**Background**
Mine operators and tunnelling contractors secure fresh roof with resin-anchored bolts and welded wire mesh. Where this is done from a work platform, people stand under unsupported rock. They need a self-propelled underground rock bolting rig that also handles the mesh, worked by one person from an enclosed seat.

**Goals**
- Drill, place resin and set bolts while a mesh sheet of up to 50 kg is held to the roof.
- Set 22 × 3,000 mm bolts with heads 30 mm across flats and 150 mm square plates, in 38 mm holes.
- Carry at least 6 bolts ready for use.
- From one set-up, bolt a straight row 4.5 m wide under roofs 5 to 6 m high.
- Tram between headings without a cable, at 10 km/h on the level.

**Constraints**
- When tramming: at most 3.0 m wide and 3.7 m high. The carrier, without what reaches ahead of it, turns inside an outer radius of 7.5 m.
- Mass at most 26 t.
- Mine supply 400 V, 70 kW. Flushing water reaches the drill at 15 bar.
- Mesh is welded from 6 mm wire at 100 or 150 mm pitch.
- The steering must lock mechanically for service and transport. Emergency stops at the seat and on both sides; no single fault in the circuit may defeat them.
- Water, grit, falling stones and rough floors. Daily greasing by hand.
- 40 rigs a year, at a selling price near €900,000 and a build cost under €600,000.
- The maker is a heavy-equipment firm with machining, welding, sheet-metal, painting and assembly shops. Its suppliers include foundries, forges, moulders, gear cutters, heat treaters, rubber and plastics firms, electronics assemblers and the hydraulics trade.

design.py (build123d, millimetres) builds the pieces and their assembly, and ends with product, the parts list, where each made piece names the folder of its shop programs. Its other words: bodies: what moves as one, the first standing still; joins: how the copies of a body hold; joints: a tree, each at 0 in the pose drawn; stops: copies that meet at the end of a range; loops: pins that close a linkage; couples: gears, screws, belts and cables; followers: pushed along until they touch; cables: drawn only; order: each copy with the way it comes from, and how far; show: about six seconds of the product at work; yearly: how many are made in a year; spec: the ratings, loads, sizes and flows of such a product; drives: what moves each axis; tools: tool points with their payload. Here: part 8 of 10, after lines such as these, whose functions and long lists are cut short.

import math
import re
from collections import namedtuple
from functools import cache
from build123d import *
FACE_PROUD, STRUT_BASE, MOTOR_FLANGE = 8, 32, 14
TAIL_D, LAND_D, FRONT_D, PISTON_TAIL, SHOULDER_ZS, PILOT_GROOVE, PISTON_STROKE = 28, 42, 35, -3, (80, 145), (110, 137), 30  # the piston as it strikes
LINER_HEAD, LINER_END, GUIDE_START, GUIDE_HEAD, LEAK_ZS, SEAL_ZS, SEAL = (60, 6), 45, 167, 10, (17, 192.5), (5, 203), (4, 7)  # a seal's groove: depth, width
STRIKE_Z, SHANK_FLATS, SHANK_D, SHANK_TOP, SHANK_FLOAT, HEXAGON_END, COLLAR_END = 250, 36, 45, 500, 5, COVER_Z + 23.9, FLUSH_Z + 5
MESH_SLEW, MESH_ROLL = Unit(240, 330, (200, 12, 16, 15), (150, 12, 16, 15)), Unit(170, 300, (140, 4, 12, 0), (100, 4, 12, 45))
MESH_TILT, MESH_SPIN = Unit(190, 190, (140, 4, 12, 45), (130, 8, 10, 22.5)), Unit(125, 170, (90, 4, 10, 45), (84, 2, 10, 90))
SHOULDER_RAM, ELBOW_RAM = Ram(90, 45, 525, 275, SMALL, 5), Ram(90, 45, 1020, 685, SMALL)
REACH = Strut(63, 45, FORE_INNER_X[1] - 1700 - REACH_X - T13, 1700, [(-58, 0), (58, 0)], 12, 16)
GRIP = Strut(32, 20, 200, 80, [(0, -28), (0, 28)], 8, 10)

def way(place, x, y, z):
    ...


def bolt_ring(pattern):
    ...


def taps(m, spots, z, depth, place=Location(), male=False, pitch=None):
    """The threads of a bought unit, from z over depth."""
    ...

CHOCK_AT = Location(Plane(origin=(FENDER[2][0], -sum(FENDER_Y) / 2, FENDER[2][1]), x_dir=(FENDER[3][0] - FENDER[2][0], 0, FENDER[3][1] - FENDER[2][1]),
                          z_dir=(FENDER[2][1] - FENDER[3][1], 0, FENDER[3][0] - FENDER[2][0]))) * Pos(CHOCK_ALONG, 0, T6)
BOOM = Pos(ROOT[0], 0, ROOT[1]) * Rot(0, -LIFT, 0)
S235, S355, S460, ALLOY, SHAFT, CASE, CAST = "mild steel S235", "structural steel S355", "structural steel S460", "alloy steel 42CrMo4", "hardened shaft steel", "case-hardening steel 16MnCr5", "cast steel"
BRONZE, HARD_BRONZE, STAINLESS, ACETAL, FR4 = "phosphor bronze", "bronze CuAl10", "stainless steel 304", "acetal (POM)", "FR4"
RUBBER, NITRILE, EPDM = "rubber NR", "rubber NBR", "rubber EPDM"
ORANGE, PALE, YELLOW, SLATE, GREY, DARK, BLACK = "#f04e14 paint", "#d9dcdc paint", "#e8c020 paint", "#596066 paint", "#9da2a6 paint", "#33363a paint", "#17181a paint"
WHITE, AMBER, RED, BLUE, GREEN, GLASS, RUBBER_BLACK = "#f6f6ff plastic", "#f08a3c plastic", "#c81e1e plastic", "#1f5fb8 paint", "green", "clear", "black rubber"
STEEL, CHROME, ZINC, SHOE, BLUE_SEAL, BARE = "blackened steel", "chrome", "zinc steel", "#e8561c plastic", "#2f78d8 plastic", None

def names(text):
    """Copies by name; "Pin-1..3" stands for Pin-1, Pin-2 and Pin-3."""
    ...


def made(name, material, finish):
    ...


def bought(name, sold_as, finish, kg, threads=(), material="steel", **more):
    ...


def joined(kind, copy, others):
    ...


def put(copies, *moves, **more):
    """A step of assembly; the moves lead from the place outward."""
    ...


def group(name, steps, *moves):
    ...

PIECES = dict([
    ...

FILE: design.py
    made("Drill cylinder", ALLOY, GREY),
    made("Drill liner", BRONZE, BARE),
    made("Drill piston", CASE, STEEL),
    made("Piston guide", BRONZE, BARE),
    *[bought(name, f"polyurethane rod seal {d} x {d + 2 * SEAL[0]} x 6.3", BLUE_SEAL, 0.004, material="TPU") for name, d in (("Tail seal", TAIL_D), ("Nose seal", FRONT_D), ("Water seal", SHANK_D))],
    bought("Thrust bearing", "needle thrust bearing AXK 6085 with washers AS 6085 and LS 6085", STEEL, 0.16),
    made("Chuck buffer", NITRILE, RUBBER_BLACK),
    ("Dowel", {"bought": "ISO2338 8x20"}),
    made("Shank bush", BRONZE, BARE),
    made("Gear case", ALLOY, GREY),
    made("Gear cover", ALLOY, GREY),
    made("Gear bush", BRONZE, BARE),
    made("Chuck gear", ALLOY, STEEL),
    made("Drill pinion", ALLOY, STEEL),
    made("Drill shank", ALLOY, STEEL),
    made("Flushing head", ALLOY, GREY),
    bought("Drill motor", "orbital hydraulic motor 100 cm3, 910 rpm", BLACK, 5),
    bought("Drill motor shaft", "orbital hydraulic motor 100 cm3, 910 rpm", STEEL, 0.7),
    bought("Accumulator", "diaphragm accumulator 0.1 l 210 bar, M20 port", CHROME, 1.1, taps(20, [(0, 0)], 0, -16, male=True)),
    bought("Shuttle valve", "percussion shuttle valve block 110 Hz 180 bar with hose ports and face seals", STEEL, 3.4),
    bought("Drill steel", "drill steel 25 hexagon with an R32 rope thread and a 38 button bit", STEEL, 13),
    made("Mesh post base", S355, ORANGE),
    made("Mesh post cheek", S355, ORANGE),
    made("Mesh post web", S355, ORANGE),
    made("Upper arm side", S355, ORANGE),
    made("Upper arm belly", S355, ORANGE),
    made("Upper arm back", S355, ORANGE),
    made("Knuckle boss", S355, ORANGE),
    made("Knuckle bush", BRONZE, BARE),
    made("Forearm outer tube", S355, ORANGE),
    made("Tie plate", S355, ORANGE),
    made("Forearm ear", S355, ORANGE),
    made("Reach bracket", S355, ORANGE),
    made("Forearm collar", S355, ORANGE),
    made("Forearm inner tube", S355, ORANGE),
    made("Forearm puck", ACETAL, BARE),
    made("Forearm pad", ACETAL, BARE),
    made("Forearm shim", STAINLESS, BARE),
    made("Forearm end plate", S355, ORANGE),
    made("Forearm third tube", S355, ORANGE),
    made("Forearm flange", S355, ORANGE),
    made("Chain bar", S235, ORANGE),
    made("Wrist face plate", S355, ORANGE),
    made("Wrist side plate", S355, ORANGE),
    made("Tilt arm", S355, ORANGE),
    made("Tilt shelf", S355, ORANGE),
    made("Gripper beam", S355, ORANGE),
    made("Gripper lug", S355, ORANGE),
    made("Gripper slider", S355, STEEL),
    made("Claw plate", S355, ORANGE),
    made("Claw rest", S355, GREY),
    made("Claw", S355, GREY),
    bought("Mesh slew", "helical rotary actuator 180 degrees 5 kNm with counterbalance valves and bearings for 25 kNm", BLACK, 48, taps(MESH_SLEW.base[2], bolt_ring(MESH_SLEW.base), 0, 32)),
    bought("Mesh slew shaft", "helical rotary actuator 180 degrees 5 kNm with counterbalance valves and bearings for 25 kNm", STEEL, 35, taps(MESH_SLEW.out[2], bolt_ring(MESH_SLEW.out), 0, -32)),
    bought("Shoulder barrel", f"hydraulic cylinder 90/45 x {SHOULDER_RAM.stroke} with bushed eyes and counterbalance valves", BLACK, 10),
    bought("Shoulder rod", f"hydraulic cylinder 90/45 x {SHOULDER_RAM.stroke} with bushed eyes and counterbalance valves", CHROME, 7),
    bought("Elbow barrel", "hydraulic cylinder 90/45 x 685 with bushed eyes and counterbalance valves", BLACK, 21),
    bought("Elbow rod", "hydraulic cylinder 90/45 x 685 with bushed eyes and counterbalance valves", CHROME, 13),
    bought("Reach barrel", "hydraulic cylinder 63/45 x 1700 with counterbalance valves and a reducing valve, 80 bar, on the piston side", BLACK, 23, taps(REACH.m, REACH.spots, 0, STRUT_BASE - 3)),
    bought("Reach rod", "hydraulic cylinder 63/45 x 1700 with counterbalance valves and a reducing valve, 80 bar, on the piston side", CHROME, 25, taps(REACH.end, [(0, 0)], 0, -2 * REACH.end)),
    bought("Grip roll actuator", "helical rotary actuator 180 degrees 900 Nm with counterbalance valves, long", ORANGE, 16, taps(MESH_ROLL.base[2], bolt_ring(MESH_ROLL.base), 0, 24)),
    bought("Grip roll shaft", "helical rotary actuator 180 degrees 900 Nm with counterbalance valves, long", STEEL, 11, taps(MESH_ROLL.out[2], bolt_ring(MESH_ROLL.out), 0, -24)),
    bought("Grip tilt actuator", "helical rotary actuator 180 degrees 900 Nm with counterbalance valves, short", ORANGE, 13, taps(MESH_TILT.base[2], bolt_ring(MESH_TILT.base), 0, 24)),
    bought("Grip tilt shaft", "helical rotary actuator 180 degrees 900 Nm with counterbalance valves, short", STEEL, 10, taps(MESH_TILT.out[2], bolt_ring(MESH_TILT.out), 0, -20)),
    bought("Spin motor", "orbital hydraulic motor 200 Nm with oil swivel", ORANGE, 6, taps(MESH_SPIN.base[2], bolt_ring(MESH_SPIN.base), 0, 20)),
    bought("Spin shaft", "orbital hydraulic motor 200 Nm with oil swivel", STEEL, 5, taps(MESH_SPIN.out[2], bolt_ring(MESH_SPIN.out), 0, -20)),
    bought("Grip barrel", "hydraulic cylinder 32/20 x 80 with a reducing valve at 65 bar", ORANGE, 0.9, taps(GRIP.m, GRIP.spots, 0, STRUT_BASE - 3)),
    bought("Grip rod", "hydraulic cylinder 32/20 x 80 with a reducing valve at 65 bar", CHROME, 0.5, taps(GRIP.end, [(0, 0)], 0, -2 * GRIP.end)),
    *[(f"Bolt {size}", {"bought": f"ISO4017 {size}"}) for size in ("M8x16, M10x25, M10x65, M12x30, M16x40, M20x200, M24x70").split(", ")],
    *[(f"Screw {size}", {"bought": f"ISO4762 {size}"}) for size in ("M3x10, M8x25, M12x45, M12x280, M16x50").split(", ")],
    *[(f"Nut {size}", {"bought": f"ISO4032 {size}"}) for size in ("M12, M20").split(", ")],
])

BODIES = {
    "front frame": ["Axle plate-1"],  # and all that is not listed
    "front right wheel": names("Hub-1, Rim-1, Tyre-1, Wheel nut-1..10"),
    "front left wheel": names("Hub-2, Rim-2, Tyre-2, Wheel nut-11..20"),
    "rear frame": names("Reel pedestal-1..2, Journal bush-1..2, Rear nose wall-1, Rear side plate-1..2, Tail side plate-1..2, Belly plate-3..4, Trunnion wall-1..4, Main collar-9..12, Bulkhead-2, Engine bearer-1..2, Steering ear-1..4, "
                        "Main boss-1..2, Steering heel lug-1..4, Wing gusset-1..4, Wing-1..2, Mudguard-1..2, Tail deck-1..2, Bumper-1, Tail skirt-1..2, Lamp guard-3..6, Reel stand-1..2, "
                        "Reel seat-1..2, Hood post-2..7, Bin arm-1..2, Bin-1, Bin side-1..2, Rack arm-1, Rack end-1, Jack leg-1..2, Jack cap-1..2, Jack guide-1..2, Main bush-1..4, "
                        "Grease nipple-1..2, Grease nipple-5..6, Rear coupling-1, Main pin-1..2, Pin cap-1..4, Bolt M16x40-1..24, Jack barrel-1..2, Screw M12x45-1..8, Knuckle pin-1..2, Engine-1, "
                        "Gearbox-1, Bolt M10x25-9..20, Bolt M10x25-37..40, Screw M16x50-1..4, Middle shaft-1, Bolt M10x25-21..32, Bolt M10x25-41..71, Radiator-1, Bolt M12x30-3..24, Main motor-1, Pump group-1, "
                        "Tank floor-1, Oil tank shell-1, Tank end-1..4, Tank outlet-1..4, Oil cooler-1, Tank filler-1..2, Fuel tank shell-1, Compressor-1, Water pump-1, Battery-1..2, "
                        "Bolt M8x16-1..9, Bolt M8x16-11, Reel motor-1, Slip ring case-1, Cabinet-1, Lamp-1..4, Lamp lens-1..4, Hood roof-1, Left hood-1, Hood-1, Hood arch-1..2, Hood wall-1, "
                        "Intake cowl-1, Eye plate-5..8, Hood scoop-1, Beacon-1, Side panel-1..2, Stop button-1..2, Pin stop-3..6, Cardan fork-1"),
    "rear axle": names("Cradle plate-1, Cradle ear-1..4, Main boss-3..4, Main bush-5..8, Grease nipple-3..4, Axle-2, Bolt M24x70-5..8, Rear shaft-1, Bolt M10x25-5..8"),
    "rear right wheel": names("Hub-3, Rim-3, Tyre-3, Wheel nut-21..30"),
    "rear left wheel": names("Hub-4, Rim-4, Tyre-4, Wheel nut-31..40"),
    "rear right jack": names("Jack rod-1, Ball stud-1"),
    "rear right foot": names("Jack foot-1"),
    "rear left jack": names("Jack rod-2, Ball stud-2"),
    "rear left foot": names("Jack foot-2"),
    "right steering barrel": names("Steering barrel-1"),
    "right steering rod": names("Steering rod-1"),
    "left steering barrel": names("Steering barrel-2"),
    "left steering rod": names("Steering rod-2"),
    "hose reel": names("Reel shaft-1, Reel disc-1, Reel flange-1, Reel flange-3, Reel drum-1, Journal-1, Reel motor hub-1, Bolt M12x30-27..28"),
    "cable reel": names("Reel shaft-2, Reel disc-2, Reel flange-2, Reel flange-4, Reel drum-2, Journal-2, Cable coil-1, Slip ring hub-1, Bolt M12x30-25..26"),
    "right outrigger": names("Boom shim-1..8, Outrigger-1, Weld pad-2, Doubler-1..2, Jack leg-3, Jack cap-3, Jack guide-3, Jack barrel-3, Screw M12x45-9..12, Spreader rod-1, Bolt M20x200-1, Nut M20-1, "
                             "Puck-1..8"),
    "front right jack": names("Jack rod-3, Ball stud-3"),
    "front right foot": names("Jack foot-3"),
    "left outrigger": names("Boom shim-9..16, Outrigger-2, Weld pad-3, Doubler-3..4, Jack leg-4, Jack cap-4, Jack guide-4, Jack barrel-4, Screw M12x45-13..16, Spreader rod-2, Bolt M20x200-2, Nut M20-2, "
                            "Puck-9..16"),
    "front left jack": names("Jack rod-4, Ball stud-4"),
    "front left foot": names("Jack foot-4"),
    "door": names("Door-1, Hinge socket-1..2, Side window seal-4, Side glass-4, Door handle-1, Bolt M8x16-28..31"),
    "latch": names("Door latch-1"),
    "swing barrel": names("Swing barrel-1"),
    "swing rod": names("Swing rod-1"),
    "swing post": names("Post spine-1, Bracket plate-4, Tie plate-4, Post ear-1..2, Main boss-5..6, Root lug-1..2, Pin stop-12, Pin stop-15..16, Lift foot lug-1..2, Swing lever-1..2, Main bush-9..12, Grease nipple-10..12, "
                        "Grease nipple-23, Knuckle pin-6, Lift pin-1, Pin cap-12..13, Bolt M16x40-32, Bolt M16x40-41..45, Root pin-1, Root cap-1..2"),
    "boom": names("Boom shim-21..28, Boom outer tube-1, Boom tail plate-1, Root ear-1..2, Root boss-1..2, Lift head lug-1..2, Mouth collar-1, Mouth doubler-1..4, Valve plate-2, Hose hanger-1..2, Boom cover top-1, "
                  "Boom cover-1, Cradle horn-1, Rest bracket-1, Weld pad-4, Root bush-1..2, Grease nipple-13..22, Grease nipple-24, Rest pad-1, Valve bank-2, Bolt M10x25-87..88, Telescope barrel-1, "
                  "Screw M16x50-5..8, Boom pad-1..4, Bolt M16x40-33..40, Lift pin-2, Pin cap-14, Bolt M16x40-46, Pin stop-17"),
    "boom slide": names("Boom shim-17..20, Boom inner tube-1, Tip plate-1, Tip lug-1..2, Main collar-13..14, Level gusset-1..2, Bracket plate-1, Heel lug-1..4, Hose hanger-3, "
                        "Wrist hoop-1, Wrist rail-1, Puck-17..20, Telescope rod-1, Bolt M24x70-9, Main pin-7, Pin cap-15, Bolt M16x40-47, Small pin-3, Small pin-7, Small cap-3, Small cap-7, "
                        "Bolt M12x30-37, Bolt M12x30-41, Pin stop-18..19, Pin stop-21, Grease nipple-26, Grease nipple-30"),
    "lift barrel": names("Lift barrel-1"),
    "lift rod": names("Lift rod-1"),
    "cross": names("Bracket plate-2, Cross ear-1..2, Main boss-7, Cross tongue-1..2, Knuckle boss-1..2, Cross bar-1..2, Level eye lug-1..2, Main bush-13..14, Grease nipple-25, Grease nipple-27, "
                   "Knuckle bush-1..2, Small pin-4, Small cap-4, Bolt M12x30-38, Pin stop-20"),
    "level barrel": names("Level barrel-1"),
    "level rod": names("Level rod-1"),
    "aim barrel": names("Aim barrel-1, Small pin-5, Small cap-5, Bolt M12x30-39, Grease nipple-28"),
    "aim rod": names("Aim rod-1, Small pin-6, Small cap-6, Bolt M12x30-40, Grease nipple-29"),
    "heel link": names("Cardan link-1"),
    "eye link": names("Cardan link-2"),
    "wrist": names("Wrist plate-1, Spindle-1, Spindle end-1, Wrist lug-1..4, Aim eye lug-1..2, Roll spacer-1, Roll shaft-1, Screw M16x50-9..14, Knuckle pin-7..8, Pin cap-16..17, "
                   "Bolt M16x40-48..49, Small pin-8, Small cap-8, Bolt M12x30-42, Pin stop-22..24, Grease nipple-33..35"),
    "roll housing": names("Roll housing-1, Roll seat-1..2, Hose comb-1, Roll bush-1..4, Grease nipple-31..32, Grease nipple-39, Roll actuator-1, Screw M12x45-25..36, Arm base-1, Arm round-1, "
                          "Pivot lug-1..2, Main collar-15..16, Arm wall-1, Arm top-1, Ram lug-1..2, Tower-1, Head box back-1, Head box post-1..2, Roll guard-1, Roll rail-1, Screw M16x50-15..22, "
                          "Angle sensor-1, Bolt M8x16-32, Valve bank-3, Bolt M10x25-89..90, Head box cover-1, Bolt M8x16-33..38, Main pin-8, Pin cap-18, Bolt M16x40-50, Small pin-9, Small cap-9, "
                          "Bolt M12x30-43, Arm web-1, Pin stop-25..26"),
    "cradle": names("Cradle back-1, Bracket plate-3, Pivot ear-1..2, Main boss-8, Cradle gusset-1..2, Cradle horn-2, Ram lug-3..4, Key guide-1, Hose hanger-4, Guide saddle-1..4, "
                    "Guide boss-1..2, Main bush-15..16, Grease nipple-36..38, Grease nipple-40, Guide bush-1..4, Wiper-1..4, Small pin-10, Small cap-10, Bolt M12x30-44, Advance rod-1, "
                    "Bolt M16x40-51, Pin stop-27"),
    "tilt barrel": names("Tilt barrel-1"),
    "tilt rod": names("Tilt rod-1"),
    "column": names("Column-1, Column foot-1, Column key-1, Advance barrel-1, Screw M12x45-37..38, Index shaft-1, Screw M12x280-1..3, Stinger barrel-1, Screw M8x25-13..16"),
    "turret": names("Carousel gate-1..3, Bolt M10x25-101..106, Index actuator-1, Bolting channel-1..2, Turret shelf-1, Turret tie-1..3, Drilling channel-1..2, Guide boss-3, Beam end-1..2, Tie plate-1..2, Idler cheek-1..4, "
                    "Motor cheek-1..4, Feed foot-1..2, Bolting guard-1, Drilling guard-1, Head post foot-1..2, Head post-1, Journal-3, Cartridge pipe-1, Guide bush-5..6, Wiper-5..6, "
                    "Grease nipple-41..43, Feed motor-1..2, Bolt M12x30-45..54, Small pin-11..12, Small cap-11..12, Bolting chain-1, Drilling chain-1, Carousel motor-1..2, Bolt M12x30-55..60, "
                    "Feed stop-1, Top guide-1, Journal bush-3..5, Screw M12x45-51..58, Nut M12-15..22, Head post cap-1, Screw M16x50-23, Beam spacer-1..10, Pin stop-28..29, Support rail-1..2, Pin stop-36"),
    "bolt sprocket": names("Drive sprocket-1, Feed motor shaft-1"),
    "drill sprocket": names("Drive sprocket-2, Feed motor shaft-2"),
    "bolt idler": names("Idler sprocket-1"),
    "drill idler": names("Idler sprocket-2"),
    "bolt carriage": names("Carriage plate-1, Chain anchor-1, Slide shoe-1..2, Shoe strap-1..2, Bolt M10x65-1..6, Bolt driver-1, Bolt M16x40-52..53, Chain link-1..2, Screw M12x45-39..42, "
                           "Nut M12-11..12"),
    "bolt socket": names("Driver socket-1, Rock bolt-3, Bolt plate-3"),
    "drill carriage": names("Carriage plate-2, Chain anchor-2, Slide shoe-3..4, Shoe strap-3..4, Bolt M10x65-7..12, Gear case-1, Gear bush-1..2, Drill motor-1, Screw M8x25-1..8, Gear cover-1, "
                            "Screw M12x45-43..50, Flushing head-1, Bolt M10x25-91..94, Drill cylinder-1, Drill liner-1, Drill back cover-1, Screw M12x280-4..7, Accumulator-1..2, Shuttle valve-1, "
                            "Bolt M16x40-54..55, Chuck buffer-1, Thrust bearing-1, Dowel-1..2, Shank bush-1..2, Water seal-1..2, Piston guide-1, Nose seal-1, Tail seal-1, Chain link-3..4, "
                            "Nut M12-13..14, Eye plate-11"),
    "steel support": names("Steel support-1, Eye plate-12, Journal bush-6, Slide shoe-5..6, Shoe strap-5..6, Bolt M10x65-13..18, Drag rod-1, Small cap-17..18, Screw M12x45-59"),
    "drill pinion": names("Drill motor shaft-1, Drill pinion-1"),
    "drill chuck": names("Chuck gear-1"),
    "drill shank": names("Drill shank-1, Drill steel-1"),
    "drill piston": names("Drill piston-1"),
    "carousel": names("Carousel motor shaft-1, Carousel floor-1, Carousel shaft-1, Carousel star-1..3, Journal-5, Carousel grip-1..2, Bolt M10x25-98..100, Rock bolt-1..2, Bolt plate-1..2"),
    "hands": names("Carousel motor shaft-2, Hand flange-1, Journal-4, Hand shaft-1, Bolt hand-1..2, Jaw cylinder-1..2, Screw M8x25-9..12, Bolt M10x25-95..97"),
    "lower jaw": ["Hand jaw-1"],
    "upper jaw": ["Hand jaw-2"],
    "stinger": names("Stinger rod-1, Stinger cap-1, Stinger pad-1"),
    "mesh post": names("Mesh slew shaft-1, Mesh post base-1, Ram lug-5..6, Mesh post web-1, Mesh post cheek-1..2, Screw M16x50-36..47, Shoulder pin-1, Pin cap-19, Bolt M16x40-56, Small pin-13, "
                       "Small cap-13, Bolt M12x30-61, Pin stop-30..31, Grease nipple-46"),
    "upper arm": names("Upper arm belly-1, Heel lug-5..6, Ram lug-7..8, Upper arm side-1..2, Upper arm back-1, Eye plate-9, Knuckle boss-3..4, Knuckle bush-3..4, "
                       "Grease nipple-44..45, Grease nipple-47, Grease nipple-50, Small pin-14..15, Small cap-14..15, Bolt M12x30-62, Bolt M12x30-65, Elbow pin-1, Pin cap-20, Bolt M16x40-57, "
                       "Pin stop-32..34"),
    "shoulder barrel": names("Shoulder barrel-1"),
    "shoulder rod": names("Shoulder rod-1"),
    "forearm": names("Forearm shim-1..12, Forearm outer tube-1, Tie plate-3, Forearm ear-1..2, Knuckle boss-5..6, Reach bracket-1, Forearm collar-1, Knuckle bush-5..6, Grease nipple-48..49, Grease nipple-51, "
                     "Forearm pad-1..4, Bolt M8x16-39..46, Reach barrel-1, Bolt M12x30-63..64, Small pin-16, Small cap-16, Bolt M12x30-66, Pin stop-35"),
    "forearm slide": names("Forearm inner tube-1, Forearm end plate-1, Forearm third tube-1, Forearm flange-3, Chain bar-1..2, Forearm puck-1..4, Reach rod-1, Screw M16x50-48, Bolt M12x30-67..70, "
                           "Grip roll actuator-1"),
    "elbow barrel": names("Elbow barrel-1"),
    "elbow rod": names("Elbow rod-1"),
    "grip wrist": names("Grip roll shaft-1, Wrist face plate-1, Wrist side plate-1, Bolt M12x30-71..78, Grip tilt actuator-1, Bolt M8x16-47..48"),
    "grip hand": names("Grip tilt shaft-1, Tilt arm-1, Tilt shelf-1, Spin motor-1, Bolt M10x25-109..120"),
    "gripper": names("Spin shaft-1, Hand flange-2, Gripper beam-1, Gripper lug-1, Claw plate-1, Claw-1..2, Bolt M10x25-121..122, Grip barrel-1, Screw M8x25-17..18, Claw rest-1..2, Eye plate-10"),
    "claw": names("Grip rod-1, Claw plate-2, Gripper slider-1, Claw-3..4, Bolt M10x25-123, Claw rest-3..4"),
}

JOINS = [
    *joined("weld", "Outrigger sleeve-1", "Outrigger sleeve-2, Sleeve end-2, Sleeve collar-2"),
    *joined("weld", "Valve box shell-1", "Valve box rim-1"),
    *joined("weld", "Valve box back-1", "Valve box shell-1"),
    *joined("weld", "Front side plate-2", "Nose doubler-2, Nose doubler-4, Steering lug-1..4, Steering yoke-1..2, Cabin deck-1, Mesh deck-1, Nose wall-1, Belly plate-1..2, Hinge wall-1, Bulkhead-1, Slew shelf-1, Outrigger sleeve-1..2, "
            "Fender arm-2, Fender arm-4"),
    *joined("weld", "Front side plate-1", "Nose doubler-1, Nose doubler-3, Steering lug-1..4, Steering yoke-1..2, Cabin deck-1, Mesh deck-1, Nose wall-1, Valve box back-1, Belly plate-1..2, Hinge wall-1, Bulkhead-1, Slew shelf-1, Outrigger sleeve-1..2, "
            "Fender arm-1, Fender arm-3"),
    *joined("weld", "Mesh deck-1", "Valve box back-1, Hood post-1"),
    *joined("weld", "Fender wall-2", "Fender-2"),
    *joined("weld", "Fender wall-1", "Fender-1"),
    *joined("weld", "Nose wall-1", "Mesh deck-1, Belly plate-2, Slew shelf-1, Swing lug-1..4"),
    *joined("weld", "Bulkhead-1", "Mesh deck-1"),
    *joined("weld", "Axle plate-1", "Bulkhead-1, Cabin deck-1, Nose doubler-1..2"),
    *joined("weld", "Hinge wall-1", "Steering yoke-1..2, Steering lug-1..4"),
    *joined("weld", "Cabin deck-1", "Hinge wall-1, Nose doubler-1..4"),
    *joined("weld", "Hinge wall-1", "Belly plate-1"),
    *joined("weld", "Bulkhead-1", "Nose doubler-1..2"),
    *joined("weld", "Nose doubler-4", "Swing ram lug-1..2"),
    *joined("weld", "Fender-1", "Wheel chock-1, Chock strap-1"),
    *joined("weld", "Sleeve end-2", "Sleeve collar-1"),
    *joined("weld", "Sleeve end-1", "Sleeve collar-2"),
    *joined("weld", "Outrigger sleeve-2", "Sleeve end-1, Sleeve collar-1, Lamp guard-1..2"),
    *joined("weld", "Wheel chock-1", "Chock strap-1"),
    *joined("weld", "Step side-2", "Step tread-1..2, Step riser-1"),
    *joined("weld", "Step side-1", "Step tread-1..2, Step riser-1"),
    *joined("weld", "Fender arm-1", "Valve box shell-1, Fender wall-1"),
    *joined("weld", "Swing lug-4", "Main collar-8"),
    *joined("weld", "Swing lug-3", "Main collar-7"),
    *joined("weld", "Swing lug-2", "Main collar-6"),
    *joined("weld", "Swing lug-1", "Main collar-5"),
    *joined("weld", "Steering lug-4", "Main collar-4"),
    *joined("weld", "Steering lug-3", "Main collar-3"),
    *joined("weld", "Steering lug-2", "Main collar-2"),
    *joined("weld", "Steering lug-1", "Main collar-1"),
    *joined("weld", "Cabin deck-1", "Step side-1..2"),
    *joined("weld", "Hood post-1", "Forearm flange-1"),
    *joined("weld", "Fender arm-5", "Forearm flange-2"),
    *joined("weld", "Shooter tube-1", "Shooter collar-1"),
    *joined("weld", "Fender arm-4", "Fender wall-2"),
    *joined("weld", "Fender arm-3", "Fender wall-1, Valve box rim-1, Valve box back-1"),
    *joined("weld", "Fender arm-2", "Fender wall-2"),
    *joined("weld", "Fender arm-5", "Shooter tube-1"),
    *joined("weld", "Rear side plate-2", "Wing-2, Engine bearer-1, Belly plate-3, Bulkhead-2, Jack leg-2, Wing gusset-1, Wing gusset-3, Tail side plate-2, Tail deck-2, Steering heel lug-3..4, "
            "Jack cap-2, Jack guide-2, Trunnion wall-1..4"),
    *joined("weld", "Rear side plate-1", "Wing-1, Engine bearer-2, Belly plate-3, Bulkhead-2, Jack leg-1, Wing gusset-2, Wing gusset-4, Tail side plate-1, Tail deck-1, Steering heel lug-1..2, "
            "Rack arm-1, Jack cap-1, Jack guide-1, Bin arm-1..2, Trunnion wall-1..4"),
    *joined("weld", "Tail deck-1", "Tail skirt-1, Tail deck-2, Bumper-1, Reel stand-1, Reel pedestal-1, Lamp guard-3..4"),
    *joined("weld", "Tail deck-2", "Tail skirt-2, Bumper-1, Reel stand-2, Reel pedestal-2, Lamp guard-5..6"),
    *joined("weld", "Tail side plate-2", "Tail deck-2, Belly plate-4, Bumper-1"),
    *joined("weld", "Tail side plate-1", "Tail deck-1, Belly plate-4, Bumper-1"),
    *joined("weld", "Wing gusset-4", "Wing-1"),
    *joined("weld", "Wing gusset-3", "Wing-2"),
    *joined("weld", "Wing gusset-2", "Wing-1, Mudguard-2"),
    *joined("weld", "Wing gusset-1", "Wing-2, Mudguard-1"),
    *joined("weld", "Bin-1", "Bin side-1..2"),
    *joined("weld", "Rear nose wall-1", "Rear side plate-1..2, Steering ear-1..4"),
    *joined("weld", "Wing-1", "Mudguard-2, Hood post-2..4"),
    *joined("weld", "Wing-2", "Mudguard-1, Hood post-5..7"),
    *joined("weld", "Bin arm-2", "Bin-1, Bin side-1..2"),
    *joined("weld", "Bin arm-1", "Bin-1, Bin side-1..2"),
    *joined("weld", "Bumper-1", "Tail skirt-1..2"),
    *joined("weld", "Reel stand-2", "Reel seat-2"),
    *joined("weld", "Reel stand-1", "Reel seat-1"),
    *joined("weld", "Trunnion wall-4", "Main collar-12, Engine bearer-1..2"),
    *joined("weld", "Trunnion wall-3", "Main collar-11, Engine bearer-1..2"),
    *joined("weld", "Trunnion wall-2", "Main collar-10, Engine bearer-1..2"),
    *joined("weld", "Trunnion wall-1", "Main collar-9, Engine bearer-1..2"),
    *joined("weld", "Jack leg-2", "Jack guide-2, Jack cap-2"),
    *joined("weld", "Jack leg-1", "Jack guide-1, Jack cap-1"),
    *joined("weld", "Rack arm-1", "Rack end-1"),
    *joined("weld", "Steering ear-3", "Main boss-2"),
    *joined("weld", "Steering ear-1", "Main boss-1"),
    *joined("weld", "Steering ear-4", "Main boss-2"),
    *joined("weld", "Steering ear-2", "Main boss-1"),
    *joined("weld", "Mudguard-2", "Hood post-4"),
    *joined("weld", "Mudguard-1", "Hood post-7"),
    *joined("weld", "Bulkhead-2", "Tail deck-1..2"),
    *joined("weld", "Cradle plate-1", "Cradle ear-1..4"),
    *joined("weld", "Cradle ear-4", "Main boss-4"),
    *joined("weld", "Cradle ear-2", "Main boss-3"),
    *joined("weld", "Cradle ear-3", "Main boss-4"),
    *joined("weld", "Cradle ear-1", "Main boss-3"),
    *joined("weld", "Tank floor-1", "Oil tank shell-1, Tank end-1..2"),
    *joined("weld", "Oil tank shell-1", "Tank end-1..2, Tank filler-1"),
    *joined("weld", "Tank floor-1", "Fuel tank shell-1, Tank end-3..4"),
    *joined("weld", "Fuel tank shell-1", "Tank end-3..4, Tank filler-2"),
    *joined("weld", "Reel flange-1", "Reel drum-1, Journal-1"),
    *joined("weld", "Reel flange-2", "Reel drum-2, Journal-2"),
    *joined("press", "Reel pedestal-1", "Journal bush-1"),
    *joined("press", "Reel pedestal-2", "Journal bush-2"),
    *joined("weld", "Reel drum-2", "Reel flange-4, Reel disc-2"),

    *joined("weld", "Reel drum-1", "Reel flange-3, Reel disc-1"),
    *joined("weld", "Reel shaft-1", "Reel disc-1, Reel flange-3"),
    *joined("weld", "Reel shaft-2", "Reel disc-2, Reel flange-4"),
    *joined("weld", "Hood roof-1", "Left hood-1, Hood-1, Intake cowl-1, Hood arch-1..2"),
    *joined("weld", "Hood arch-2", "Hood wall-1"),
    *joined("weld", "Hood-1", "Hood arch-1..2, Hood scoop-1, Intake cowl-1, Eye plate-7"),
    *joined("weld", "Left hood-1", "Hood arch-1..2, Eye plate-8"),
    *joined("weld", "Weld pad-2", "Jack leg-3"),
    *joined("weld", "Outrigger-1", "Weld pad-2, Doubler-1..2"),
    *joined("weld", "Jack leg-3", "Jack guide-3, Jack cap-3"),
    *joined("weld", "Weld pad-3", "Jack leg-4"),
    *joined("weld", "Outrigger-2", "Weld pad-3, Doubler-3..4"),
    *joined("weld", "Jack leg-4", "Jack guide-4, Jack cap-4"),
    *joined("weld", "Valve box cover-1", "Cover handle-2"),
    *joined("weld", "Guard hoop-1", "Guard hoop-2, Guard bar-7..11"),
    *joined("weld", "Guard bar-12", "Guard bar-13"),
    *joined("weld", "Guard hoop-2", "Guard bar-1..6"),
    *joined("weld", "Guard bar-4", "Guard bar-12"),
    *joined("weld", "Cabin front post-2", "Cabin left wall-1, Cabin front wall-1, Lamp bracket-1, Cabin rail-2, Cabin roof-1"),
    *joined("weld", "Cabin front post-1", "Cabin door wall-1, Cabin front wall-1, Lamp bracket-2, Cabin rail-2, Cabin roof-1"),
    *joined("weld", "Cabin rear post-2", "Cabin left wall-1, Cabin rear wall-1, Cabin rail-1, Cabin roof-1"),
    *joined("weld", "Cabin rear post-1", "Cabin door wall-1, Cabin rear wall-1, Cabin rail-1, Cabin roof-1"),
    *joined("weld", "Cabin floor-1", "Cabin knee-1, Cabin front wall-1, Cabin left wall-1, Cabin door wall-1, Cabin front post-1..2"),
    *joined("weld", "Cabin knee-1", "Cabin rear wall-1, Cabin left wall-1, Cabin door wall-1, Cabin rear post-1..2"),
    *joined("weld", "Cabin rail-2", "Cabin roof-1"),
    *joined("weld", "Cabin rail-1", "Cabin roof-1"),
    *joined("weld", "Cabin rear wall-1", "Cabin rail-1"),
    *joined("weld", "Cabin front wall-1", "Cabin rail-2, Guard cheek-1..2"),
    *joined("weld", "Cabin left wall-1", "Cabin roof-1, Lamp bracket-1"),
    *joined("weld", "Cabin door wall-1", "Cabin roof-1, Lamp bracket-2, Handrail-1, Hinge leaf-1..2"),
    *joined("weld", "Guard cheek-1", "Guard hoop-2"),
    *joined("weld", "Guard cheek-2", "Guard hoop-1"),
    *joined("weld", "Cabin roof-1", "Antenna mast-1"),
    *joined("weld", "Post spine-1", "Root lug-1..2, Lift foot lug-1..2, Post ear-1..2, Swing lever-1..2"),
    *joined("weld", "Lift foot lug-1", "Swing lever-1..2, Bracket plate-4, Tie plate-4"),
    *joined("weld", "Lift foot lug-2", "Swing lever-1..2, Bracket plate-4, Tie plate-4"),
    *joined("weld", "Post ear-1", "Main boss-6"),
    *joined("weld", "Swing lever-2", "Main boss-5"),
    *joined("weld", "Post ear-2", "Main boss-6"),
    *joined("weld", "Swing lever-1", "Main boss-5, Root lug-1..2, Bracket plate-4"),
    *joined("weld", "Boom cover top-1", "Boom cover-1"),
    *joined("weld", "Boom outer tube-1", "Boom cover top-1, Mouth doubler-1..4, Valve plate-2, Lift head lug-1..2, Boom tail plate-1, Mouth collar-1, Hose hanger-1"),
    *joined("weld", "Boom tail plate-1", "Root ear-1..2"),
    *joined("weld", "Rest bracket-1", "Weld pad-4"),
    *joined("weld", "Mouth collar-1", "Mouth doubler-1..4"),
    *joined("weld", "Cradle horn-1", "Rest bracket-1"),
    *joined("weld", "Mouth doubler-4", "Cradle horn-1"),
    *joined("weld", "Mouth doubler-3", "Lift head lug-1..2, Hose hanger-2"),
    *joined("weld", "Root ear-2", "Root boss-2"),
    *joined("weld", "Root ear-1", "Root boss-1"),
    *joined("weld", "Tip plate-1", "Tip lug-1..2, Wrist hoop-1, Wrist rail-1"),
    *joined("weld", "Boom inner tube-1", "Tip plate-1, Level gusset-1..2, Heel lug-3..4, Bracket plate-1, Hose hanger-3"),
    *joined("weld", "Tip lug-2", "Main collar-14"),
    *joined("weld", "Tip lug-1", "Main collar-13"),
    *joined("weld", "Bracket plate-1", "Heel lug-1..2"),
    *joined("weld", "Lift head lug-1", "Hose hanger-2"),
    *joined("weld", "Level gusset-2", "Bracket plate-1"),
    *joined("weld", "Level gusset-1", "Bracket plate-1"),
    *joined("weld", "Cross ear-1", "Main boss-7, Cross tongue-1..2"),
    *joined("weld", "Cross ear-2", "Main boss-7, Cross tongue-1..2"),
    *joined("weld", "Cross tongue-2", "Cross bar-1, Knuckle boss-2"),
    *joined("weld", "Cross tongue-1", "Cross bar-2, Knuckle boss-1"),
    *joined("weld", "Bracket plate-2", "Cross ear-1..2, Level eye lug-1"),
    *joined("weld", "Cross bar-1", "Level eye lug-1..2"),
    *joined("weld", "Cross bar-2", "Level eye lug-1..2"),
    *joined("weld", "Spindle-1", "Spindle end-1"),
    *joined("weld", "Wrist plate-1", "Wrist lug-1..4, Spindle-1, Aim eye lug-1..2"),
    *joined("weld", "Roll housing-1", "Hose comb-1, Roll seat-1..2"),
    *joined("weld", "Head box back-1", "Head box post-1..2"),
    *joined("weld", "Arm wall-1", "Arm top-1"),
    *joined("weld", "Arm base-1", "Arm wall-1, Arm round-1, Pivot lug-1..2"),
    *joined("weld", "Arm round-1", "Arm top-1, Arm wall-1"),
    *joined("weld", "Arm top-1", "Tower-1, Head box back-1, Ram lug-1..2"),
    *joined("weld", "Pivot lug-2", "Main collar-16"),
    *joined("weld", "Pivot lug-1", "Main collar-15"),
    *joined("weld", "Tower-1", "Roll guard-1"),
    *joined("weld", "Roll guard-1", "Roll rail-1"),
    *joined("weld", "Guide saddle-4", "Guide boss-2"),
    *joined("weld", "Guide saddle-2", "Guide boss-1"),
    *joined("weld", "Guide saddle-3", "Guide boss-2"),
    *joined("weld", "Guide saddle-1", "Guide boss-1"),
    *joined("weld", "Cradle back-1", "Cradle gusset-1..2, Guide saddle-1..4, Bracket plate-3, Key guide-1, Cradle horn-2, Hose hanger-4"),
    *joined("weld", "Bracket plate-3", "Pivot ear-1..2, Cradle gusset-1..2"),
    *joined("weld", "Pivot ear-1", "Main boss-8"),
    *joined("weld", "Pivot ear-2", "Main boss-8"),
    *joined("weld", "Cradle horn-2", "Ram lug-3..4, Cradle gusset-1..2"),
    *joined("weld", "Column-1", "Column key-1, Column foot-1"),
    *joined("weld", "Feed foot-2", "Drilling guard-1"),
    *joined("weld", "Feed foot-1", "Bolting guard-1"),
    *joined("weld", "Turret tie-3", "Guide boss-3, Drilling channel-1"),
    *joined("weld", "Motor cheek-3", "Drilling guard-1, Feed foot-2"),
    *joined("weld", "Motor cheek-4", "Drilling guard-1, Feed foot-2"),
    *joined("weld", "Drilling channel-1", "Beam end-2, Idler cheek-4, Tie plate-1"),
    *joined("weld", "Beam end-1", "Bolting channel-2, Motor cheek-1..2"),
    *joined("weld", "Beam end-2", "Drilling channel-2, Motor cheek-3..4"),
    *joined("weld", "Bolting channel-1", "Beam end-1, Idler cheek-1, Turret tie-1..3, Tie plate-2, Turret shelf-1"),
    *joined("weld", "Motor cheek-2", "Bolting guard-1, Feed foot-1"),
    *joined("weld", "Motor cheek-1", "Bolting guard-1, Feed foot-1"),
    *joined("weld", "Bolting channel-2", "Idler cheek-2, Tie plate-2, Head post foot-1..2"),
    *joined("weld", "Drilling channel-2", "Idler cheek-3, Tie plate-1"),
    *joined("weld", "Head post-1", "Journal-3"),
    *joined("weld", "Turret shelf-1", "Drilling channel-1, Cartridge pipe-1"),
    *joined("weld", "Turret tie-2", "Drilling channel-1"),
    *joined("weld", "Turret tie-1", "Drilling channel-1"),
    *joined("weld", "Head post foot-2", "Head post-1"),
    *joined("weld", "Head post foot-1", "Head post-1"),
    *joined("weld", "Tie plate-1", "Idler cheek-3..4"),
    *joined("weld", "Tie plate-2", "Idler cheek-1..2"),
    *joined("weld", "Carriage plate-1", "Chain anchor-1"),
    *joined("weld", "Carriage plate-2", "Chain anchor-2, Eye plate-11"),
    *joined("weld", "Support rail-2", "Turret tie-1..3"),
    *joined("weld", "Support rail-1", "Support rail-2, Pin stop-36"),
    *joined("weld", "Steel support-1", "Eye plate-12, Drag rod-1"),
    *joined("weld", "Hand flange-1", "Hand shaft-1"),
    *joined("weld", "Hand shaft-1", "Bolt hand-1..2"),
    *joined("weld", "Carousel floor-1", "Carousel shaft-1"),
    *joined("weld", "Carousel shaft-1", "Journal-5, Carousel star-1..3"),
    *joined("weld", "Feed stop-1", "Top guide-1"),
    *joined("weld", "Mesh post base-1", "Mesh post cheek-1..2, Mesh post web-1, Ram lug-5..6"),
    *joined("weld", "Mesh post web-1", "Mesh post cheek-1..2"),
    *joined("weld", "Upper arm side-2", "Upper arm back-1, Knuckle boss-4"),
    *joined("weld", "Upper arm side-1", "Upper arm back-1, Knuckle boss-3"),
    *joined("weld", "Upper arm belly-1", "Upper arm side-1..2, Heel lug-5..6, Ram lug-7..8"),
    *joined("weld", "Upper arm back-1", "Eye plate-9"),
    *joined("weld", "Forearm outer tube-1", "Tie plate-3, Forearm ear-1..2, Forearm collar-1, Reach bracket-1"),
    *joined("weld", "Tie plate-3", "Forearm ear-1..2"),
    *joined("weld", "Forearm ear-1", "Knuckle boss-5, Reach bracket-1"),
    *joined("weld", "Forearm ear-2", "Knuckle boss-6, Reach bracket-1"),
    *joined("weld", "Forearm inner tube-1", "Forearm end plate-1"),
    *joined("weld", "Forearm end plate-1", "Forearm third tube-1"),
    *joined("weld", "Forearm third tube-1", "Forearm flange-3, Chain bar-1..2"),
    *joined("weld", "Wrist face plate-1", "Wrist side plate-1"),
    *joined("weld", "Tilt arm-1", "Tilt shelf-1"),
    *joined("weld", "Claw plate-1", "Claw rest-1..2"),
    *joined("weld", "Hand flange-2", "Gripper beam-1"),
    *joined("weld", "Gripper beam-1", "Claw plate-1, Gripper lug-1"),
    *joined("weld", "Claw plate-2", "Claw rest-3..4, Gripper slider-1"),
    *joined("press", "Main boss-1", "Main bush-1..2"),
    *joined("press", "Main boss-2", "Main bush-3..4"),
    *joined("press", "Main boss-3", "Main bush-5..6"),
    *joined("press", "Main boss-4", "Main bush-7..8"),
    *joined("clamp", "Shooter tube-1", "Shooter cap-1"),
    *joined("press", "Valve box back-1", "Grommet-1"),
    *joined("glue", "Cabin front wall-1", "Screen seal-1"),
    *joined("glue", "Cabin rear wall-1", "Side window seal-1..2"),
    *joined("glue", "Screen seal-1", "Screen glass-1"),
    *joined("glue", "Screen glass-1", "Shooter gland-1"),
    *joined("glue", "Side window seal-1", "Side glass-1"),
    *joined("glue", "Side window seal-2", "Side glass-2"),
    *joined("glue", "Cabin left wall-1", "Side window seal-3"),
    *joined("glue", "Side window seal-3", "Side glass-3"),
    *joined("press", "Cabin front wall-1", "Grommet-2"),
    *joined("weld", "Door-1", "Hinge socket-1..2"),
    *joined("glue", "Door-1", "Side window seal-4"),
    *joined("glue", "Side window seal-4", "Side glass-4"),
    *joined("press", "Main boss-5", "Main bush-9..10"),
    *joined("press", "Main boss-6", "Main bush-11..12"),
    *joined("press", "Root boss-1", "Root bush-1"),
    *joined("press", "Root boss-2", "Root bush-2"),
    *joined("glue", "Weld pad-4", "Rest pad-1"),
    *joined("press", "Boom inner tube-1", "Puck-17..20"),
    *joined("press", "Main boss-7", "Main bush-13..14"),
    *joined("press", "Knuckle boss-1", "Knuckle bush-1"),
    *joined("press", "Knuckle boss-2", "Knuckle bush-2"),
    *joined("press", "Roll seat-1", "Roll bush-1..2"),
    *joined("press", "Roll seat-2", "Roll bush-3..4"),
    *joined("press", "Main boss-8", "Main bush-15..16"),
    *joined("press", "Guide boss-1", "Guide bush-1..2, Wiper-1..2"),
    *joined("press", "Guide boss-2", "Guide bush-3..4, Wiper-3..4"),
    *joined("press", "Guide boss-3", "Guide bush-5..6, Wiper-5..6"),
    *joined("press", "Gear case-1", "Gear bush-1, Dowel-1..2"),
    *joined("press", "Gear cover-1", "Gear bush-2, Shank bush-2"),
    *joined("press", "Drill cylinder-1", "Drill liner-1, Piston guide-1"),
    *joined("glue", "Carousel star-1", "Carousel grip-1"),
    *joined("glue", "Carousel star-3", "Carousel grip-2"),
    *joined("clamp", "Carousel grip-1", "Rock bolt-1..2"),
    *joined("rests", "Rock bolt-1", "Bolt plate-1"),
    *joined("rests", "Rock bolt-2", "Bolt plate-2"),
    *joined("rests", "Driver socket-1", "Rock bolt-3, Bolt plate-3"),
    *joined("press", "Top guide-1", "Journal bush-3..5"),
    *joined("press", "Eye plate-12", "Journal bush-6"),
    *joined("press", "Knuckle boss-3", "Knuckle bush-3"),
    *joined("press", "Knuckle boss-4", "Knuckle bush-4"),
    *joined("press", "Knuckle boss-5", "Knuckle bush-5"),
    *joined("press", "Knuckle boss-6", "Knuckle bush-6"),
    *joined("press", "Forearm inner tube-1", "Forearm puck-1..4"),
    *joined("weld", "Claw rest-1", "Claw-1"),
    *joined("weld", "Claw rest-2", "Claw-2"),
    *joined("weld", "Claw rest-3", "Claw-3"),
    *joined("weld", "Claw rest-4", "Claw-4"),
    *joined("press", "Flushing head-1", "Shank bush-1"),
    *joined("weld", "Arm web-1", "Arm base-1, Pivot lug-1..2, Arm top-1"),
    *joined("weld", "Bolting channel-1", "Beam spacer-1..5"),
    *joined("weld", "Drilling channel-1", "Beam spacer-6..10"),
    *joined("weld", "Bolting channel-2", "Beam spacer-1..5"),
    *joined("weld", "Drilling channel-2", "Beam spacer-6..10"),
    *joined("weld", "Main collar-9", "Pin stop-3"),
    *joined("weld", "Main collar-11", "Pin stop-4"),
    *joined("weld", "Main collar-1", "Pin stop-7"),
    *joined("weld", "Main collar-3", "Pin stop-8"),
    *joined("weld", "Main collar-5", "Pin stop-13"),
    *joined("weld", "Main collar-7", "Pin stop-14"),
    *joined("weld", "Main collar-13", "Pin stop-18"),
    *joined("weld", "Main collar-15", "Pin stop-25"),
    *joined("weld", "Steering heel lug-2", "Pin stop-5"),
    *joined("weld", "Steering heel lug-3", "Pin stop-6"),
    *joined("weld", "Steering yoke-1", "Pin stop-9"),
    *joined("weld", "Steering yoke-1", "Pin stop-10"),
    *joined("weld", "Swing ram lug-1", "Pin stop-11"),
    *joined("weld", "Swing lever-1", "Pin stop-15"),
    *joined("weld", "Lift foot lug-1", "Pin stop-16"),
    *joined("weld", "Lift head lug-1", "Pin stop-17"),
    *joined("weld", "Wrist lug-1", "Pin stop-22"),
    *joined("weld", "Wrist lug-3", "Pin stop-23"),
    *joined("weld", "Upper arm side-1", "Pin stop-33"),
    *joined("weld", "Mesh post cheek-1", "Pin stop-30"),
    *joined("weld", "Heel lug-1", "Pin stop-19"),
    *joined("weld", "Level eye lug-2", "Pin stop-20"),
    *joined("weld", "Heel lug-3", "Pin stop-21"),
    *joined("weld", "Aim eye lug-1", "Pin stop-24"),
    *joined("weld", "Ram lug-1", "Pin stop-26"),
    *joined("weld", "Ram lug-4", "Pin stop-27"),
    *joined("weld", "Idler cheek-1", "Pin stop-28"),
    *joined("weld", "Idler cheek-4", "Pin stop-29"),
    *joined("weld", "Ram lug-5", "Pin stop-31"),
    *joined("weld", "Heel lug-5", "Pin stop-32"),
    *joined("weld", "Ram lug-7", "Pin stop-34"),
    *joined("weld", "Forearm ear-1", "Pin stop-35"),
    *joined("weld", "Root lug-1", "Pin stop-12"),
    *joined("weld", "Front side plate-2", "Eye plate-1..4"),
    *joined("weld", "Rear side plate-2", "Eye plate-5..6"),
    *joined("rests", "Lock bar-1", "Eye plate-2, Eye plate-4"),
    *joined("press", "Outrigger-1", "Puck-1..8"),
    *joined("press", "Outrigger-2", "Puck-9..16"),
    *joined("weld", "Outrigger sleeve-2", "Weld pad-1"),
    *joined("weld", "Hatch-1", "Cover handle-1"),
    *joined("weld", "Hand flange-2", "Eye plate-10"),
    *joined("weld", "Mesh deck-1", "Valve plate-1"),
    *joined("weld", "Oil tank shell-1", "Tank outlet-1..2"),
    *joined("weld", "Fuel tank shell-1", "Tank outlet-3..4"),
    *joined("weld", "Eye plate-1", "Pin stop-1"),
    *joined("weld", "Eye plate-3", "Pin stop-2"),
    *joined("weld", "Valve box cover-1", "Nut M12-5..10"),
    *joined("weld", "Hand shaft-1", "Journal-4"),
]

# Grommets are squeezed into their holes and rod seals folded into their grooves
ORDER = [
    *group("front frame", [
        put("Axle plate-1"),
        put("Nose doubler-1", (0, -30, 0)),
        put("Nose doubler-2", (0, 30, 0)),
        put("Front side plate-1", (0, -30, 0)),
        put("Front side plate-2", (0, 30, 0)),
        put("Nose doubler-3", (0, -30, 0)),
        put("Nose doubler-4", (0, 30, 0)),
        put("Hinge wall-1", (-240, 0, 0)),
        put("Nose wall-1", (650, 0, 0)),
        put("Bulkhead-1", (0, 0, 640)),
        put("Slew shelf-1", (0, 0, 350)),
        put("Cabin deck-1", (0, 0, 670)),
        *group("mesh deck", [
            put("Mesh deck-1"),
            put("Valve plate-1", (0, 0, -30)),
        ], (0, 0, 30)),
        put("Belly plate-1..2", (0, 0, -30)),
        put("Steering lug-1..4", (-200, 0, 0)),
        put("Main collar-1", (0, 0, -50)),
        put("Main collar-2", (0, 0, 40), (0, 20, 0)),
        put("Main collar-3", (0, 0, 50)),
        put("Main collar-4", (0, 0, -40), (0, 20, 0)),
        put("Pin stop-7", (0, 0, -30)),
        put("Pin stop-8", (0, 0, 30)),
        put("Steering yoke-1..2", (-200, 0, 0)),
        put("Pin stop-9", (0, 0, 30)),
        put("Pin stop-10", (0, 0, 30)),
        put("Swing lug-1..4", (30, 0, 0)),
        put("Main collar-5", (0, 0, -40), (20, 0, 0)),
        put("Main collar-6", (0, 0, 40), (0, 550, 0)),
        put("Main collar-7", (0, 0, 50)),
        put("Main collar-8", (0, 0, -40), (0, 550, 0)),
        put("Pin stop-13", (30, 0, 0)),
        put("Pin stop-14", (0, 0, 30)),
        put("Swing ram lug-1..2", (0, 30, 0)),
        put("Eye plate-1..4", (0, 30, 0)),
        put("Pin stop-1..2", (0, 0, 30)),
        put("Pin stop-11", (0, 0, 30)),
        put("Outrigger sleeve-1", (390, 0, 0)),
        put("Outrigger sleeve-2", (190, 0, 0)),
        put("Sleeve end-1", (0, 30, 0)),
        put("Sleeve end-2", (0, -30, 0)),
        put("Sleeve collar-1", (0, -50, 0)),
        put("Sleeve collar-2", (0, 50, 0)),
        put("Lamp guard-1..2", (30, 0, 0)),
        put("Weld pad-1", (30, 0, 0)),
        put("Fender arm-1", (0, -30, 0)),
        put("Fender arm-2", (0, 30, 0)),
        put("Fender arm-3", (0, -30, 0)),
        put("Fender arm-4", (0, 30, 0)),
        put("Fender wall-1", (0, -30, 0)),
        put("Fender wall-2", (0, 30, 0)),
        put("Fender-1", (0, -30, 0)),
        put("Fender-2", (0, 30, 0)),
        put("Wheel chock-1", way(CHOCK_AT, 0, 0, 30)),
        put("Chock strap-1", way(CHOCK_AT, 0, 0, 140)),
        put("Step side-1", (-160, 0, 0)),
        put("Step side-2", (0, -150, 0)),
        put("Step tread-1..2", (0, -350, 0)),
        put("Step riser-1", (0, -290, 0)),
        put("Valve box back-1", (0, 0, 300)),
        put("Valve box shell-1", (0, 0, 600)),
        put("Valve box rim-1", (0, 0, 600)),
        put("Hood post-1", (0, 0, 290)),
        put("Forearm flange-1", (0, -30, 0)),
    ]),
    put("Axle-1, Hub-1..2", (0, 0, -400)),
    put("Bolt M24x70-1..4", (0, 0, 740)),
    put("Front shaft-1", (-1110, 0, 0)),
    put("Bolt M10x25-1", (-350, 0, 0), (0, 0, 130)),
    put("Bolt M10x25-2", (-350, 0, 0), (0, 0, 130)),
    put("Bolt M10x25-3", (-40, 0, 0), (0, 0, -60)),
    put("Bolt M10x25-4", (-40, 0, 0), (0, 0, -60)),
    put("Bolt M12x30-1..2", (-60, 0, 0)),
    *group("rear carrier", [
        *group("rear frame", [
            put("Rear nose wall-1"),
            put("Rear side plate-1", (0, -30, 0)),
            put("Rear side plate-2", (0, 30, 0)),
            put("Tail side plate-1", (0, -60, 0)),
            put("Tail side plate-2", (0, 60, 0)),
            put("Belly plate-3..4", (0, 0, -240)),
            put("Trunnion wall-1..4", (0, 0, 590)),
            put("Main collar-9", (40, 0, 0), (0, 0, 20)),
            put("Main collar-10", (-40, 0, 0), (0, 0, 20)),
            put("Main collar-11", (-50, 0, 0)),
            put("Pin stop-3", (0, 0, 30)),
            put("Pin stop-4", (-30, 0, 0)),
            put("Main collar-12", (40, 0, 0), (0, 0, 20)),
            put("Bulkhead-2", (0, 0, 910)),
            put("Engine bearer-1..2", (0, 0, 260)),
            put("Steering ear-1..4", (30, 0, 0)),
            put("Main boss-1", (0, 0, -150)),
            put("Main boss-2", (0, 0, 150)),
            put("Steering heel lug-1..3", (0, 0, 660)),
            put("Steering heel lug-4", (810, 0, 0)),
            put("Pin stop-5", (0, 0, 30)),
            put("Pin stop-6", (0, 0, 30)),
            put("Eye plate-5..6", (0, 30, 0)),
            put("Wing gusset-1", (0, 30, 0)),
            put("Wing gusset-2", (0, -30, 0)),
            put("Wing gusset-3", (0, 30, 0)),
            put("Wing gusset-4", (0, -30, 0)),
            put("Wing-1", (0, 0, 30)),
            put("Wing-2", (0, 0, 30)),
            put("Mudguard-1..2", (30, 0, 0)),
            put("Tail deck-1", (0, 0, 480)),
            put("Tail deck-2", (0, 0, 480)),
            put("Bumper-1", (-230, 0, 0)),
            put("Tail skirt-1", (0, -30, 0)),
            put("Tail skirt-2", (0, 30, 0)),
            put("Lamp guard-3..6", (-30, 0, 0)),
            put("Reel stand-1..2", (0, 0, 30)),
            put("Reel seat-1..2", (0, 0, 30)),
            put("Reel pedestal-1..2", (0, 0, 30)),
            put("Hood post-2..7", (0, 0, 190)),
            put("Bin arm-1..2", (0, -30, 0)),
            put("Bin-1", (0, 0, 30)),
            put("Bin side-1..2", (0, 0, 400)),
            put("Rack arm-1", (0, -30, 0)),
            put("Rack end-1", (0, -30, 0)),
            put("Jack leg-1", (0, -30, 0)),
            put("Jack leg-2", (0, 30, 0)),
            put("Jack cap-1", (0, -730, 0)),
            put("Jack cap-2", (0, 730, 0)),
            put("Jack guide-1", (0, -180, 0)),
            put("Jack guide-2", (0, 180, 0)),
        ]),
        put("Main bush-1", (0, 0, -90)),
        put("Main bush-2..3", (0, 0, 670)),
        put("Main bush-4", (0, 0, -60), (0, 150, 0)),
        put("Grease nipple-1", (0, -30, 0)),
        put("Grease nipple-2", (0, 30, 0)),
        *group("rear axle", [
            *group("axle cradle", [
                put("Cradle plate-1"),
                put("Cradle ear-1", (60, 0, 0)),
                put("Cradle ear-2..4", (0, 0, 30)),
                put("Main boss-3", (150, 0, 0)),
                put("Main boss-4", (-150, 0, 0)),
            ]),
            put("Main bush-5", (90, 0, 0)),
            put("Main bush-6..7", (-750, 0, 0)),
            put("Main bush-8", (60, 0, 0), (0, 0, 150)),
            put("Grease nipple-3", (0, -30, 0)),
            put("Grease nipple-4", (0, 30, 0)),
            put("Axle-2, Hub-3..4", (0, 0, -30)),
            put("Bolt M24x70-5..8", (0, 0, 100)),
            put("Rear shaft-1, Rear coupling-1", (30, 0, 0)),
            put("Bolt M10x25-5", (40, 0, 0), (0, 60, 0)),
            put("Bolt M10x25-6", (40, 0, 0), (0, -60, 0)),
            put("Bolt M10x25-7", (40, 0, 0), (0, 0, -60)),
            put("Bolt M10x25-8", (40, 0, 0), (0, 0, -60)),
        ], (0, 0, -670)),
        put("Main pin-1", (250, 0, 0), (0, 0, 20)),
        put("Main pin-2", (-250, 0, 0), (0, 0, 20)),
        put("Pin cap-1..2", (0, 0, 160)),
        put("Bolt M16x40-1", (-60, 0, 0), (0, 0, 20)),
        put("Bolt M16x40-2", (60, 0, 0), (0, 0, 20)),
        put("Jack barrel-1, Jack rod-1", (0, 0, -780)),
        put("Jack barrel-2, Jack rod-2", (0, 0, -780)),
        put("Screw M12x45-1..8", (0, 0, 260)),
        put("Jack foot-1, Ball stud-1", (0, 0, -60)),
        put("Jack foot-2, Ball stud-2", (0, 0, -60)),
        put("Steering barrel-1, Steering rod-1", (700, 0, 0)),
        put("Steering barrel-2, Steering rod-2", (700, 0, 0)),
        put("Knuckle pin-1..2", (0, 0, 140)),
        put("Grease nipple-5", (0, 0, 40)),
        put("Grease nipple-6", (0, 0, 40)),
        put("Pin cap-3..4", way(BOOM, -1010, 0, 0)),
        put("Bolt M16x40-3", (0, 0, -328), (-1000, 0, 0)),
        put("Bolt M16x40-4", (0, 0, -328), (-1000, 0, 0)),
        *group("power train", [
            put("Engine-1"),
            put("Gearbox-1", (30, 0, 0)),
            put("Bolt M10x25-9..11, Bolt M10x25-18..20", (45, 0, 0), (0, 400, 0)),
            put("Bolt M10x25-12..17", (45, 0, 0), (0, -400, 0)),
        ], (0, 0, 340)),
        put("Screw M16x50-1..4", (0, 0, 890)),
        put("Middle shaft-1", (400, 0, 0)),
        put("Bolt M12x30-3..4", (60, 0, 0)),
        put("Bolt M10x25-21, Bolt M10x25-24", (40, 0, 0), (0, 60, 0), (0, 0, 900)),
        put("Bolt M10x25-22..23", (40, 0, 0), (0, -60, 0), (0, 0, 900)),
        put("Bolt M10x25-25", (-40, 0, 0), (0, -40, 0), (0, 0, -390)),
        put("Bolt M10x25-26", (-40, 0, 0), (0, 40, 0), (0, 0, -390)),
        put("Bolt M10x25-27", (-40, 0, 0), (0, 0, -320)),
        put("Bolt M10x25-28", (-40, 0, 0), (0, 0, -320)),
        put("Radiator-1", (0, 0, 30)),
        put("Bolt M12x30-5..6", (0, 0, 900)),
        put("Oil cooler-1", (0, 0, 30)),
        put("Bolt M12x30-13..16", (0, 0, 200)),
        *group("power pack", [
            put("Main motor-1"),
            put("Pump group-1", (-30, 0, 0)),
            put("Bolt M16x40-5..12", (-730, 0, 0)),
        ], (0, 0, 870)),
        put("Bolt M16x40-13..16", (0, 0, 640)),
        *group("tanks", [
            put("Tank floor-1"),
            *group("oil tank", [
                put("Oil tank shell-1"),
                put("Tank end-1", (-30, 0, 0)),
                put("Tank end-2", (30, 0, 0)),
                put("Tank outlet-1..2", (0, -150, 0)),
                put("Tank filler-1", (0, 0, 150)),
            ], (0, 0, 30)),
            *group("fuel tank", [
                put("Fuel tank shell-1"),
                put("Tank end-4", (-30, 0, 0)),
                put("Tank end-3", (30, 0, 0)),
                put("Tank outlet-3..4", (0, -150, 0)),
                put("Tank filler-2", (0, 0, 150)),
            ], (0, 0, 600)),
        ], (0, 0, 20), (0, 10, 0), (0, 0, 890)),
        put("Bolt M12x30-7..12", (0, 0, 50)),
        put("Compressor-1", (0, 0, 30)),
        put("Water pump-1", (0, 0, 30)),
        put("Bolt M12x30-17..24", (0, 0, 750)),
        put("Battery-1..2", (0, 0, 30)),
        put("Bolt M8x16-1..4", (0, 0, 390)),
        put("Journal bush-1", (0, -40, 0)),
        put("Journal bush-2", (0, 40, 0)),
        *group("hose reel", [
            *group("hose drum", [
                put("Reel flange-1"),
                put("Journal-1", (0, 30, 0)),
                put("Reel drum-1", (0, -30, 0)),
                put("Reel disc-1", (0, -140, 0)),
                put("Reel shaft-1", (0, -150, 0)),
                put("Reel flange-3", (0, -270, 0)),
            ]),
            put("Reel motor-1, Reel motor hub-1", (0, -230, 0)),
            put("Bolt M12x30-27", (50, 0, 0)),
            put("Bolt M12x30-28", (-50, 0, 0)),
        ], (0, -28, 0), (0, 0, 900)),
        *group("cable reel", [
            *group("cable drum", [
                put("Reel flange-2"),
                put("Journal-2", (0, -30, 0)),
                put("Reel drum-2", (0, 30, 0)),
                put("Reel disc-2", (0, 140, 0)),
                put("Reel shaft-2", (0, 150, 0)),
                put("Reel flange-4", (0, 270, 0)),
            ]),
            put("Cable coil-1", in_place="wound"),
            put("Slip ring case-1, Slip ring hub-1", (0, 230, 0)),
            put("Bolt M12x30-25", (50, 0, 0)),
            put("Bolt M12x30-26", (-50, 0, 0)),
        ], (0, 28, 0), (0, 0, 900)),
        put("Bolt M16x40-17..20", (0, 0, 250)),
        put("Cabinet-1", (0, 0, 30)),
        put("Bolt M16x40-21..24", (0, 0, 1300)),
        put("Bolt M8x16-5", (0, 0, 50)),
        put("Lamp-1, Lamp lens-1", (-30, 0, 0)),
        put("Lamp-2, Lamp lens-2", (-30, 0, 0)),
        put("Lamp-3, Lamp lens-3", (-30, 0, 0)),
        put("Lamp-4, Lamp lens-4", (-30, 0, 0)),
        put("Bolt M10x25-29", (40, 0, 0), (0, 0, 20)),
        put("Bolt M10x25-30..31", (3610, 0, 0)),
        put("Bolt M10x25-32", (40, 0, 0), (0, 0, 20)),
    ], (-210, 0, 0)),
    put("Main pin-3", (0, 0, -240)),
    put("Pin cap-5", (0, 160, 0)),
    put("Bolt M16x40-25", (0, 0, 620)),
    put("Main pin-4", (0, 0, 240)),
    put("Pin cap-6", (0, 160, 0)),
    put("Bolt M16x40-26", (0, 0, -60), (0, 440, 0)),
    put("Knuckle pin-3..4", (0, 0, 390)),
    put("Grease nipple-7", (0, 0, 30)),
    put("Grease nipple-8", (0, 0, 30)),
    put("Pin cap-7", (0, -130, 0)),
    put("Pin cap-8", (0, 130, 0)),
    put("Bolt M16x40-27..28", (0, 0, -70)),
    put("Cardan yoke-1, Cardan fork-1", (0, 0, -20), (0, -200, 0), (-90, 0, 0), (0, -500, 0)),
    put("Bolt M10x25-33, Bolt M10x25-36", (-35, 0, 0), (0, -120, 0), (-200, 0, 0), (0, -400, 0)),
    put("Bolt M10x25-34..35", (-35, 0, 0), (0, 120, 0), (-200, 0, 0), (0, 400, 0)),
    put("Bolt M10x25-37, Bolt M10x25-40", (35, 0, 0), (0, 120, 0)),
    put("Bolt M10x25-38..39", (35, 0, 0), (0, -120, 0)),
    put("Lock bar-1", (0, 120, 0)),
    put("Small pin-1..2", (0, 0, 100), (0, 60, 0)),
    put("Small cap-1..2", (0, 0, -30)),
    put("Bolt M12x30-29..30", (0, 0, -50)),
    *group("hood", [
        *group("hood shell", [
            put("Hood roof-1"),
            put("Left hood-1", (0, 30, 0)),
            put("Hood-1", (0, -30, 0)),
            put("Hood arch-1", (-60, 0, 0)),
            put("Hood arch-2", (60, 0, 0)),
            put("Hood wall-1", (50, 0, 0)),
            put("Intake cowl-1", (0, 0, 30)),
            put("Eye plate-7..8", (-90, 0, 0)),
            put("Hood scoop-1", (0, -30, 0)),
        ]),
        put("Beacon-1", (0, 0, 30)),
        put("Bolt M10x25-41", (0, 0, -50)),
    ], (0, 0, 400)),
    put("Bolt M10x25-42..50", (0, 50, 0)),
    put("Bolt M10x25-51..59", (0, -50, 0)),
    *group("right side panel", [
        put("Side panel-1"),
        put("Stop button-1", (0, -30, 0)),
        put("Bolt M8x16-6..7", (0, 40, 0)),
    ], (0, -50, 0)),
    *group("left side panel", [
        put("Side panel-2"),
        put("Stop button-2", (0, 30, 0)),
        put("Bolt M8x16-8..9", (0, -40, 0)),
    ], (0, 50, 0)),
    put("Bolt M10x25-60..65", (0, 50, 0)),
    put("Bolt M10x25-66..71", (0, -50, 0)),
    *group("right outrigger", [
        *group("right outrigger frame", [
            put("Outrigger-1"),
            put("Weld pad-2", (0, -30, 0)),
            put("Doubler-1", (30, 0, 0)),
            put("Doubler-2", (-30, 0, 0)),
            put("Jack leg-3", (0, -30, 0)),
            put("Jack cap-3", (0, 0, 30)),
            put("Jack guide-3", (0, 0, -30)),
        ]),
        put("Boom shim-1, Boom shim-5", (0, 0, 30)),
        put("Puck-1, Puck-5", (0, 0, 30)),
        put("Boom shim-2, Boom shim-6", (-30, 0, 0)),
        put("Puck-2, Puck-6", (-30, 0, 0)),
        put("Boom shim-3, Boom shim-7", (0, 0, -30)),
        put("Puck-3, Puck-7", (0, 0, -30)),
        put("Boom shim-4, Boom shim-8", (30, 0, 0)),
        put("Puck-4, Puck-8", (30, 0, 0)),
        put("Jack barrel-3, Jack rod-3", (0, 0, -780)),
        put("Screw M12x45-9..12", (0, 0, 70)),
        put("Jack foot-3, Ball stud-3", (0, 0, -60)),
        put("Spreader barrel-1, Spreader rod-1", (0, 1470, 0)),
        put("Bolt M20x200-1", (250, 0, 0)),
        put("Nut M20-1", (-50, 0, 0)),
    ], (0, -1770, 0)),
    *group("left outrigger", [
        *group("left outrigger frame", [
            put("Outrigger-2"),
            put("Weld pad-3", (0, 30, 0)),
            put("Doubler-3", (-30, 0, 0)),
            put("Doubler-4", (30, 0, 0)),
            put("Jack leg-4", (0, 30, 0)),
            put("Jack cap-4", (0, 0, 30)),
            put("Jack guide-4", (0, 0, -30)),
        ]),
        put("Boom shim-9, Boom shim-13", (0, 0, 30)),
        put("Puck-9, Puck-13", (0, 0, 30)),
        put("Boom shim-10, Boom shim-14", (30, 0, 0)),
        put("Puck-10, Puck-14", (30, 0, 0)),
        put("Boom shim-11, Boom shim-15", (0, 0, -30)),
        put("Puck-11, Puck-15", (0, 0, -30)),
        put("Boom shim-12, Boom shim-16", (-30, 0, 0)),
        put("Puck-12, Puck-16", (-30, 0, 0)),
        put("Jack barrel-4, Jack rod-4", (0, 0, -780)),
        put("Screw M12x45-13..16", (0, 0, 70)),
        put("Jack foot-4, Ball stud-4", (0, 0, -60)),
        put("Spreader barrel-2, Spreader rod-2", (0, -1470, 0)),
        put("Bolt M20x200-2", (-250, 0, 0)),
        put("Nut M20-2", (50, 0, 0)),
    ], (0, 1770, 0)),
    put("Screw M12x45-17..18", (0, 60, 0)),
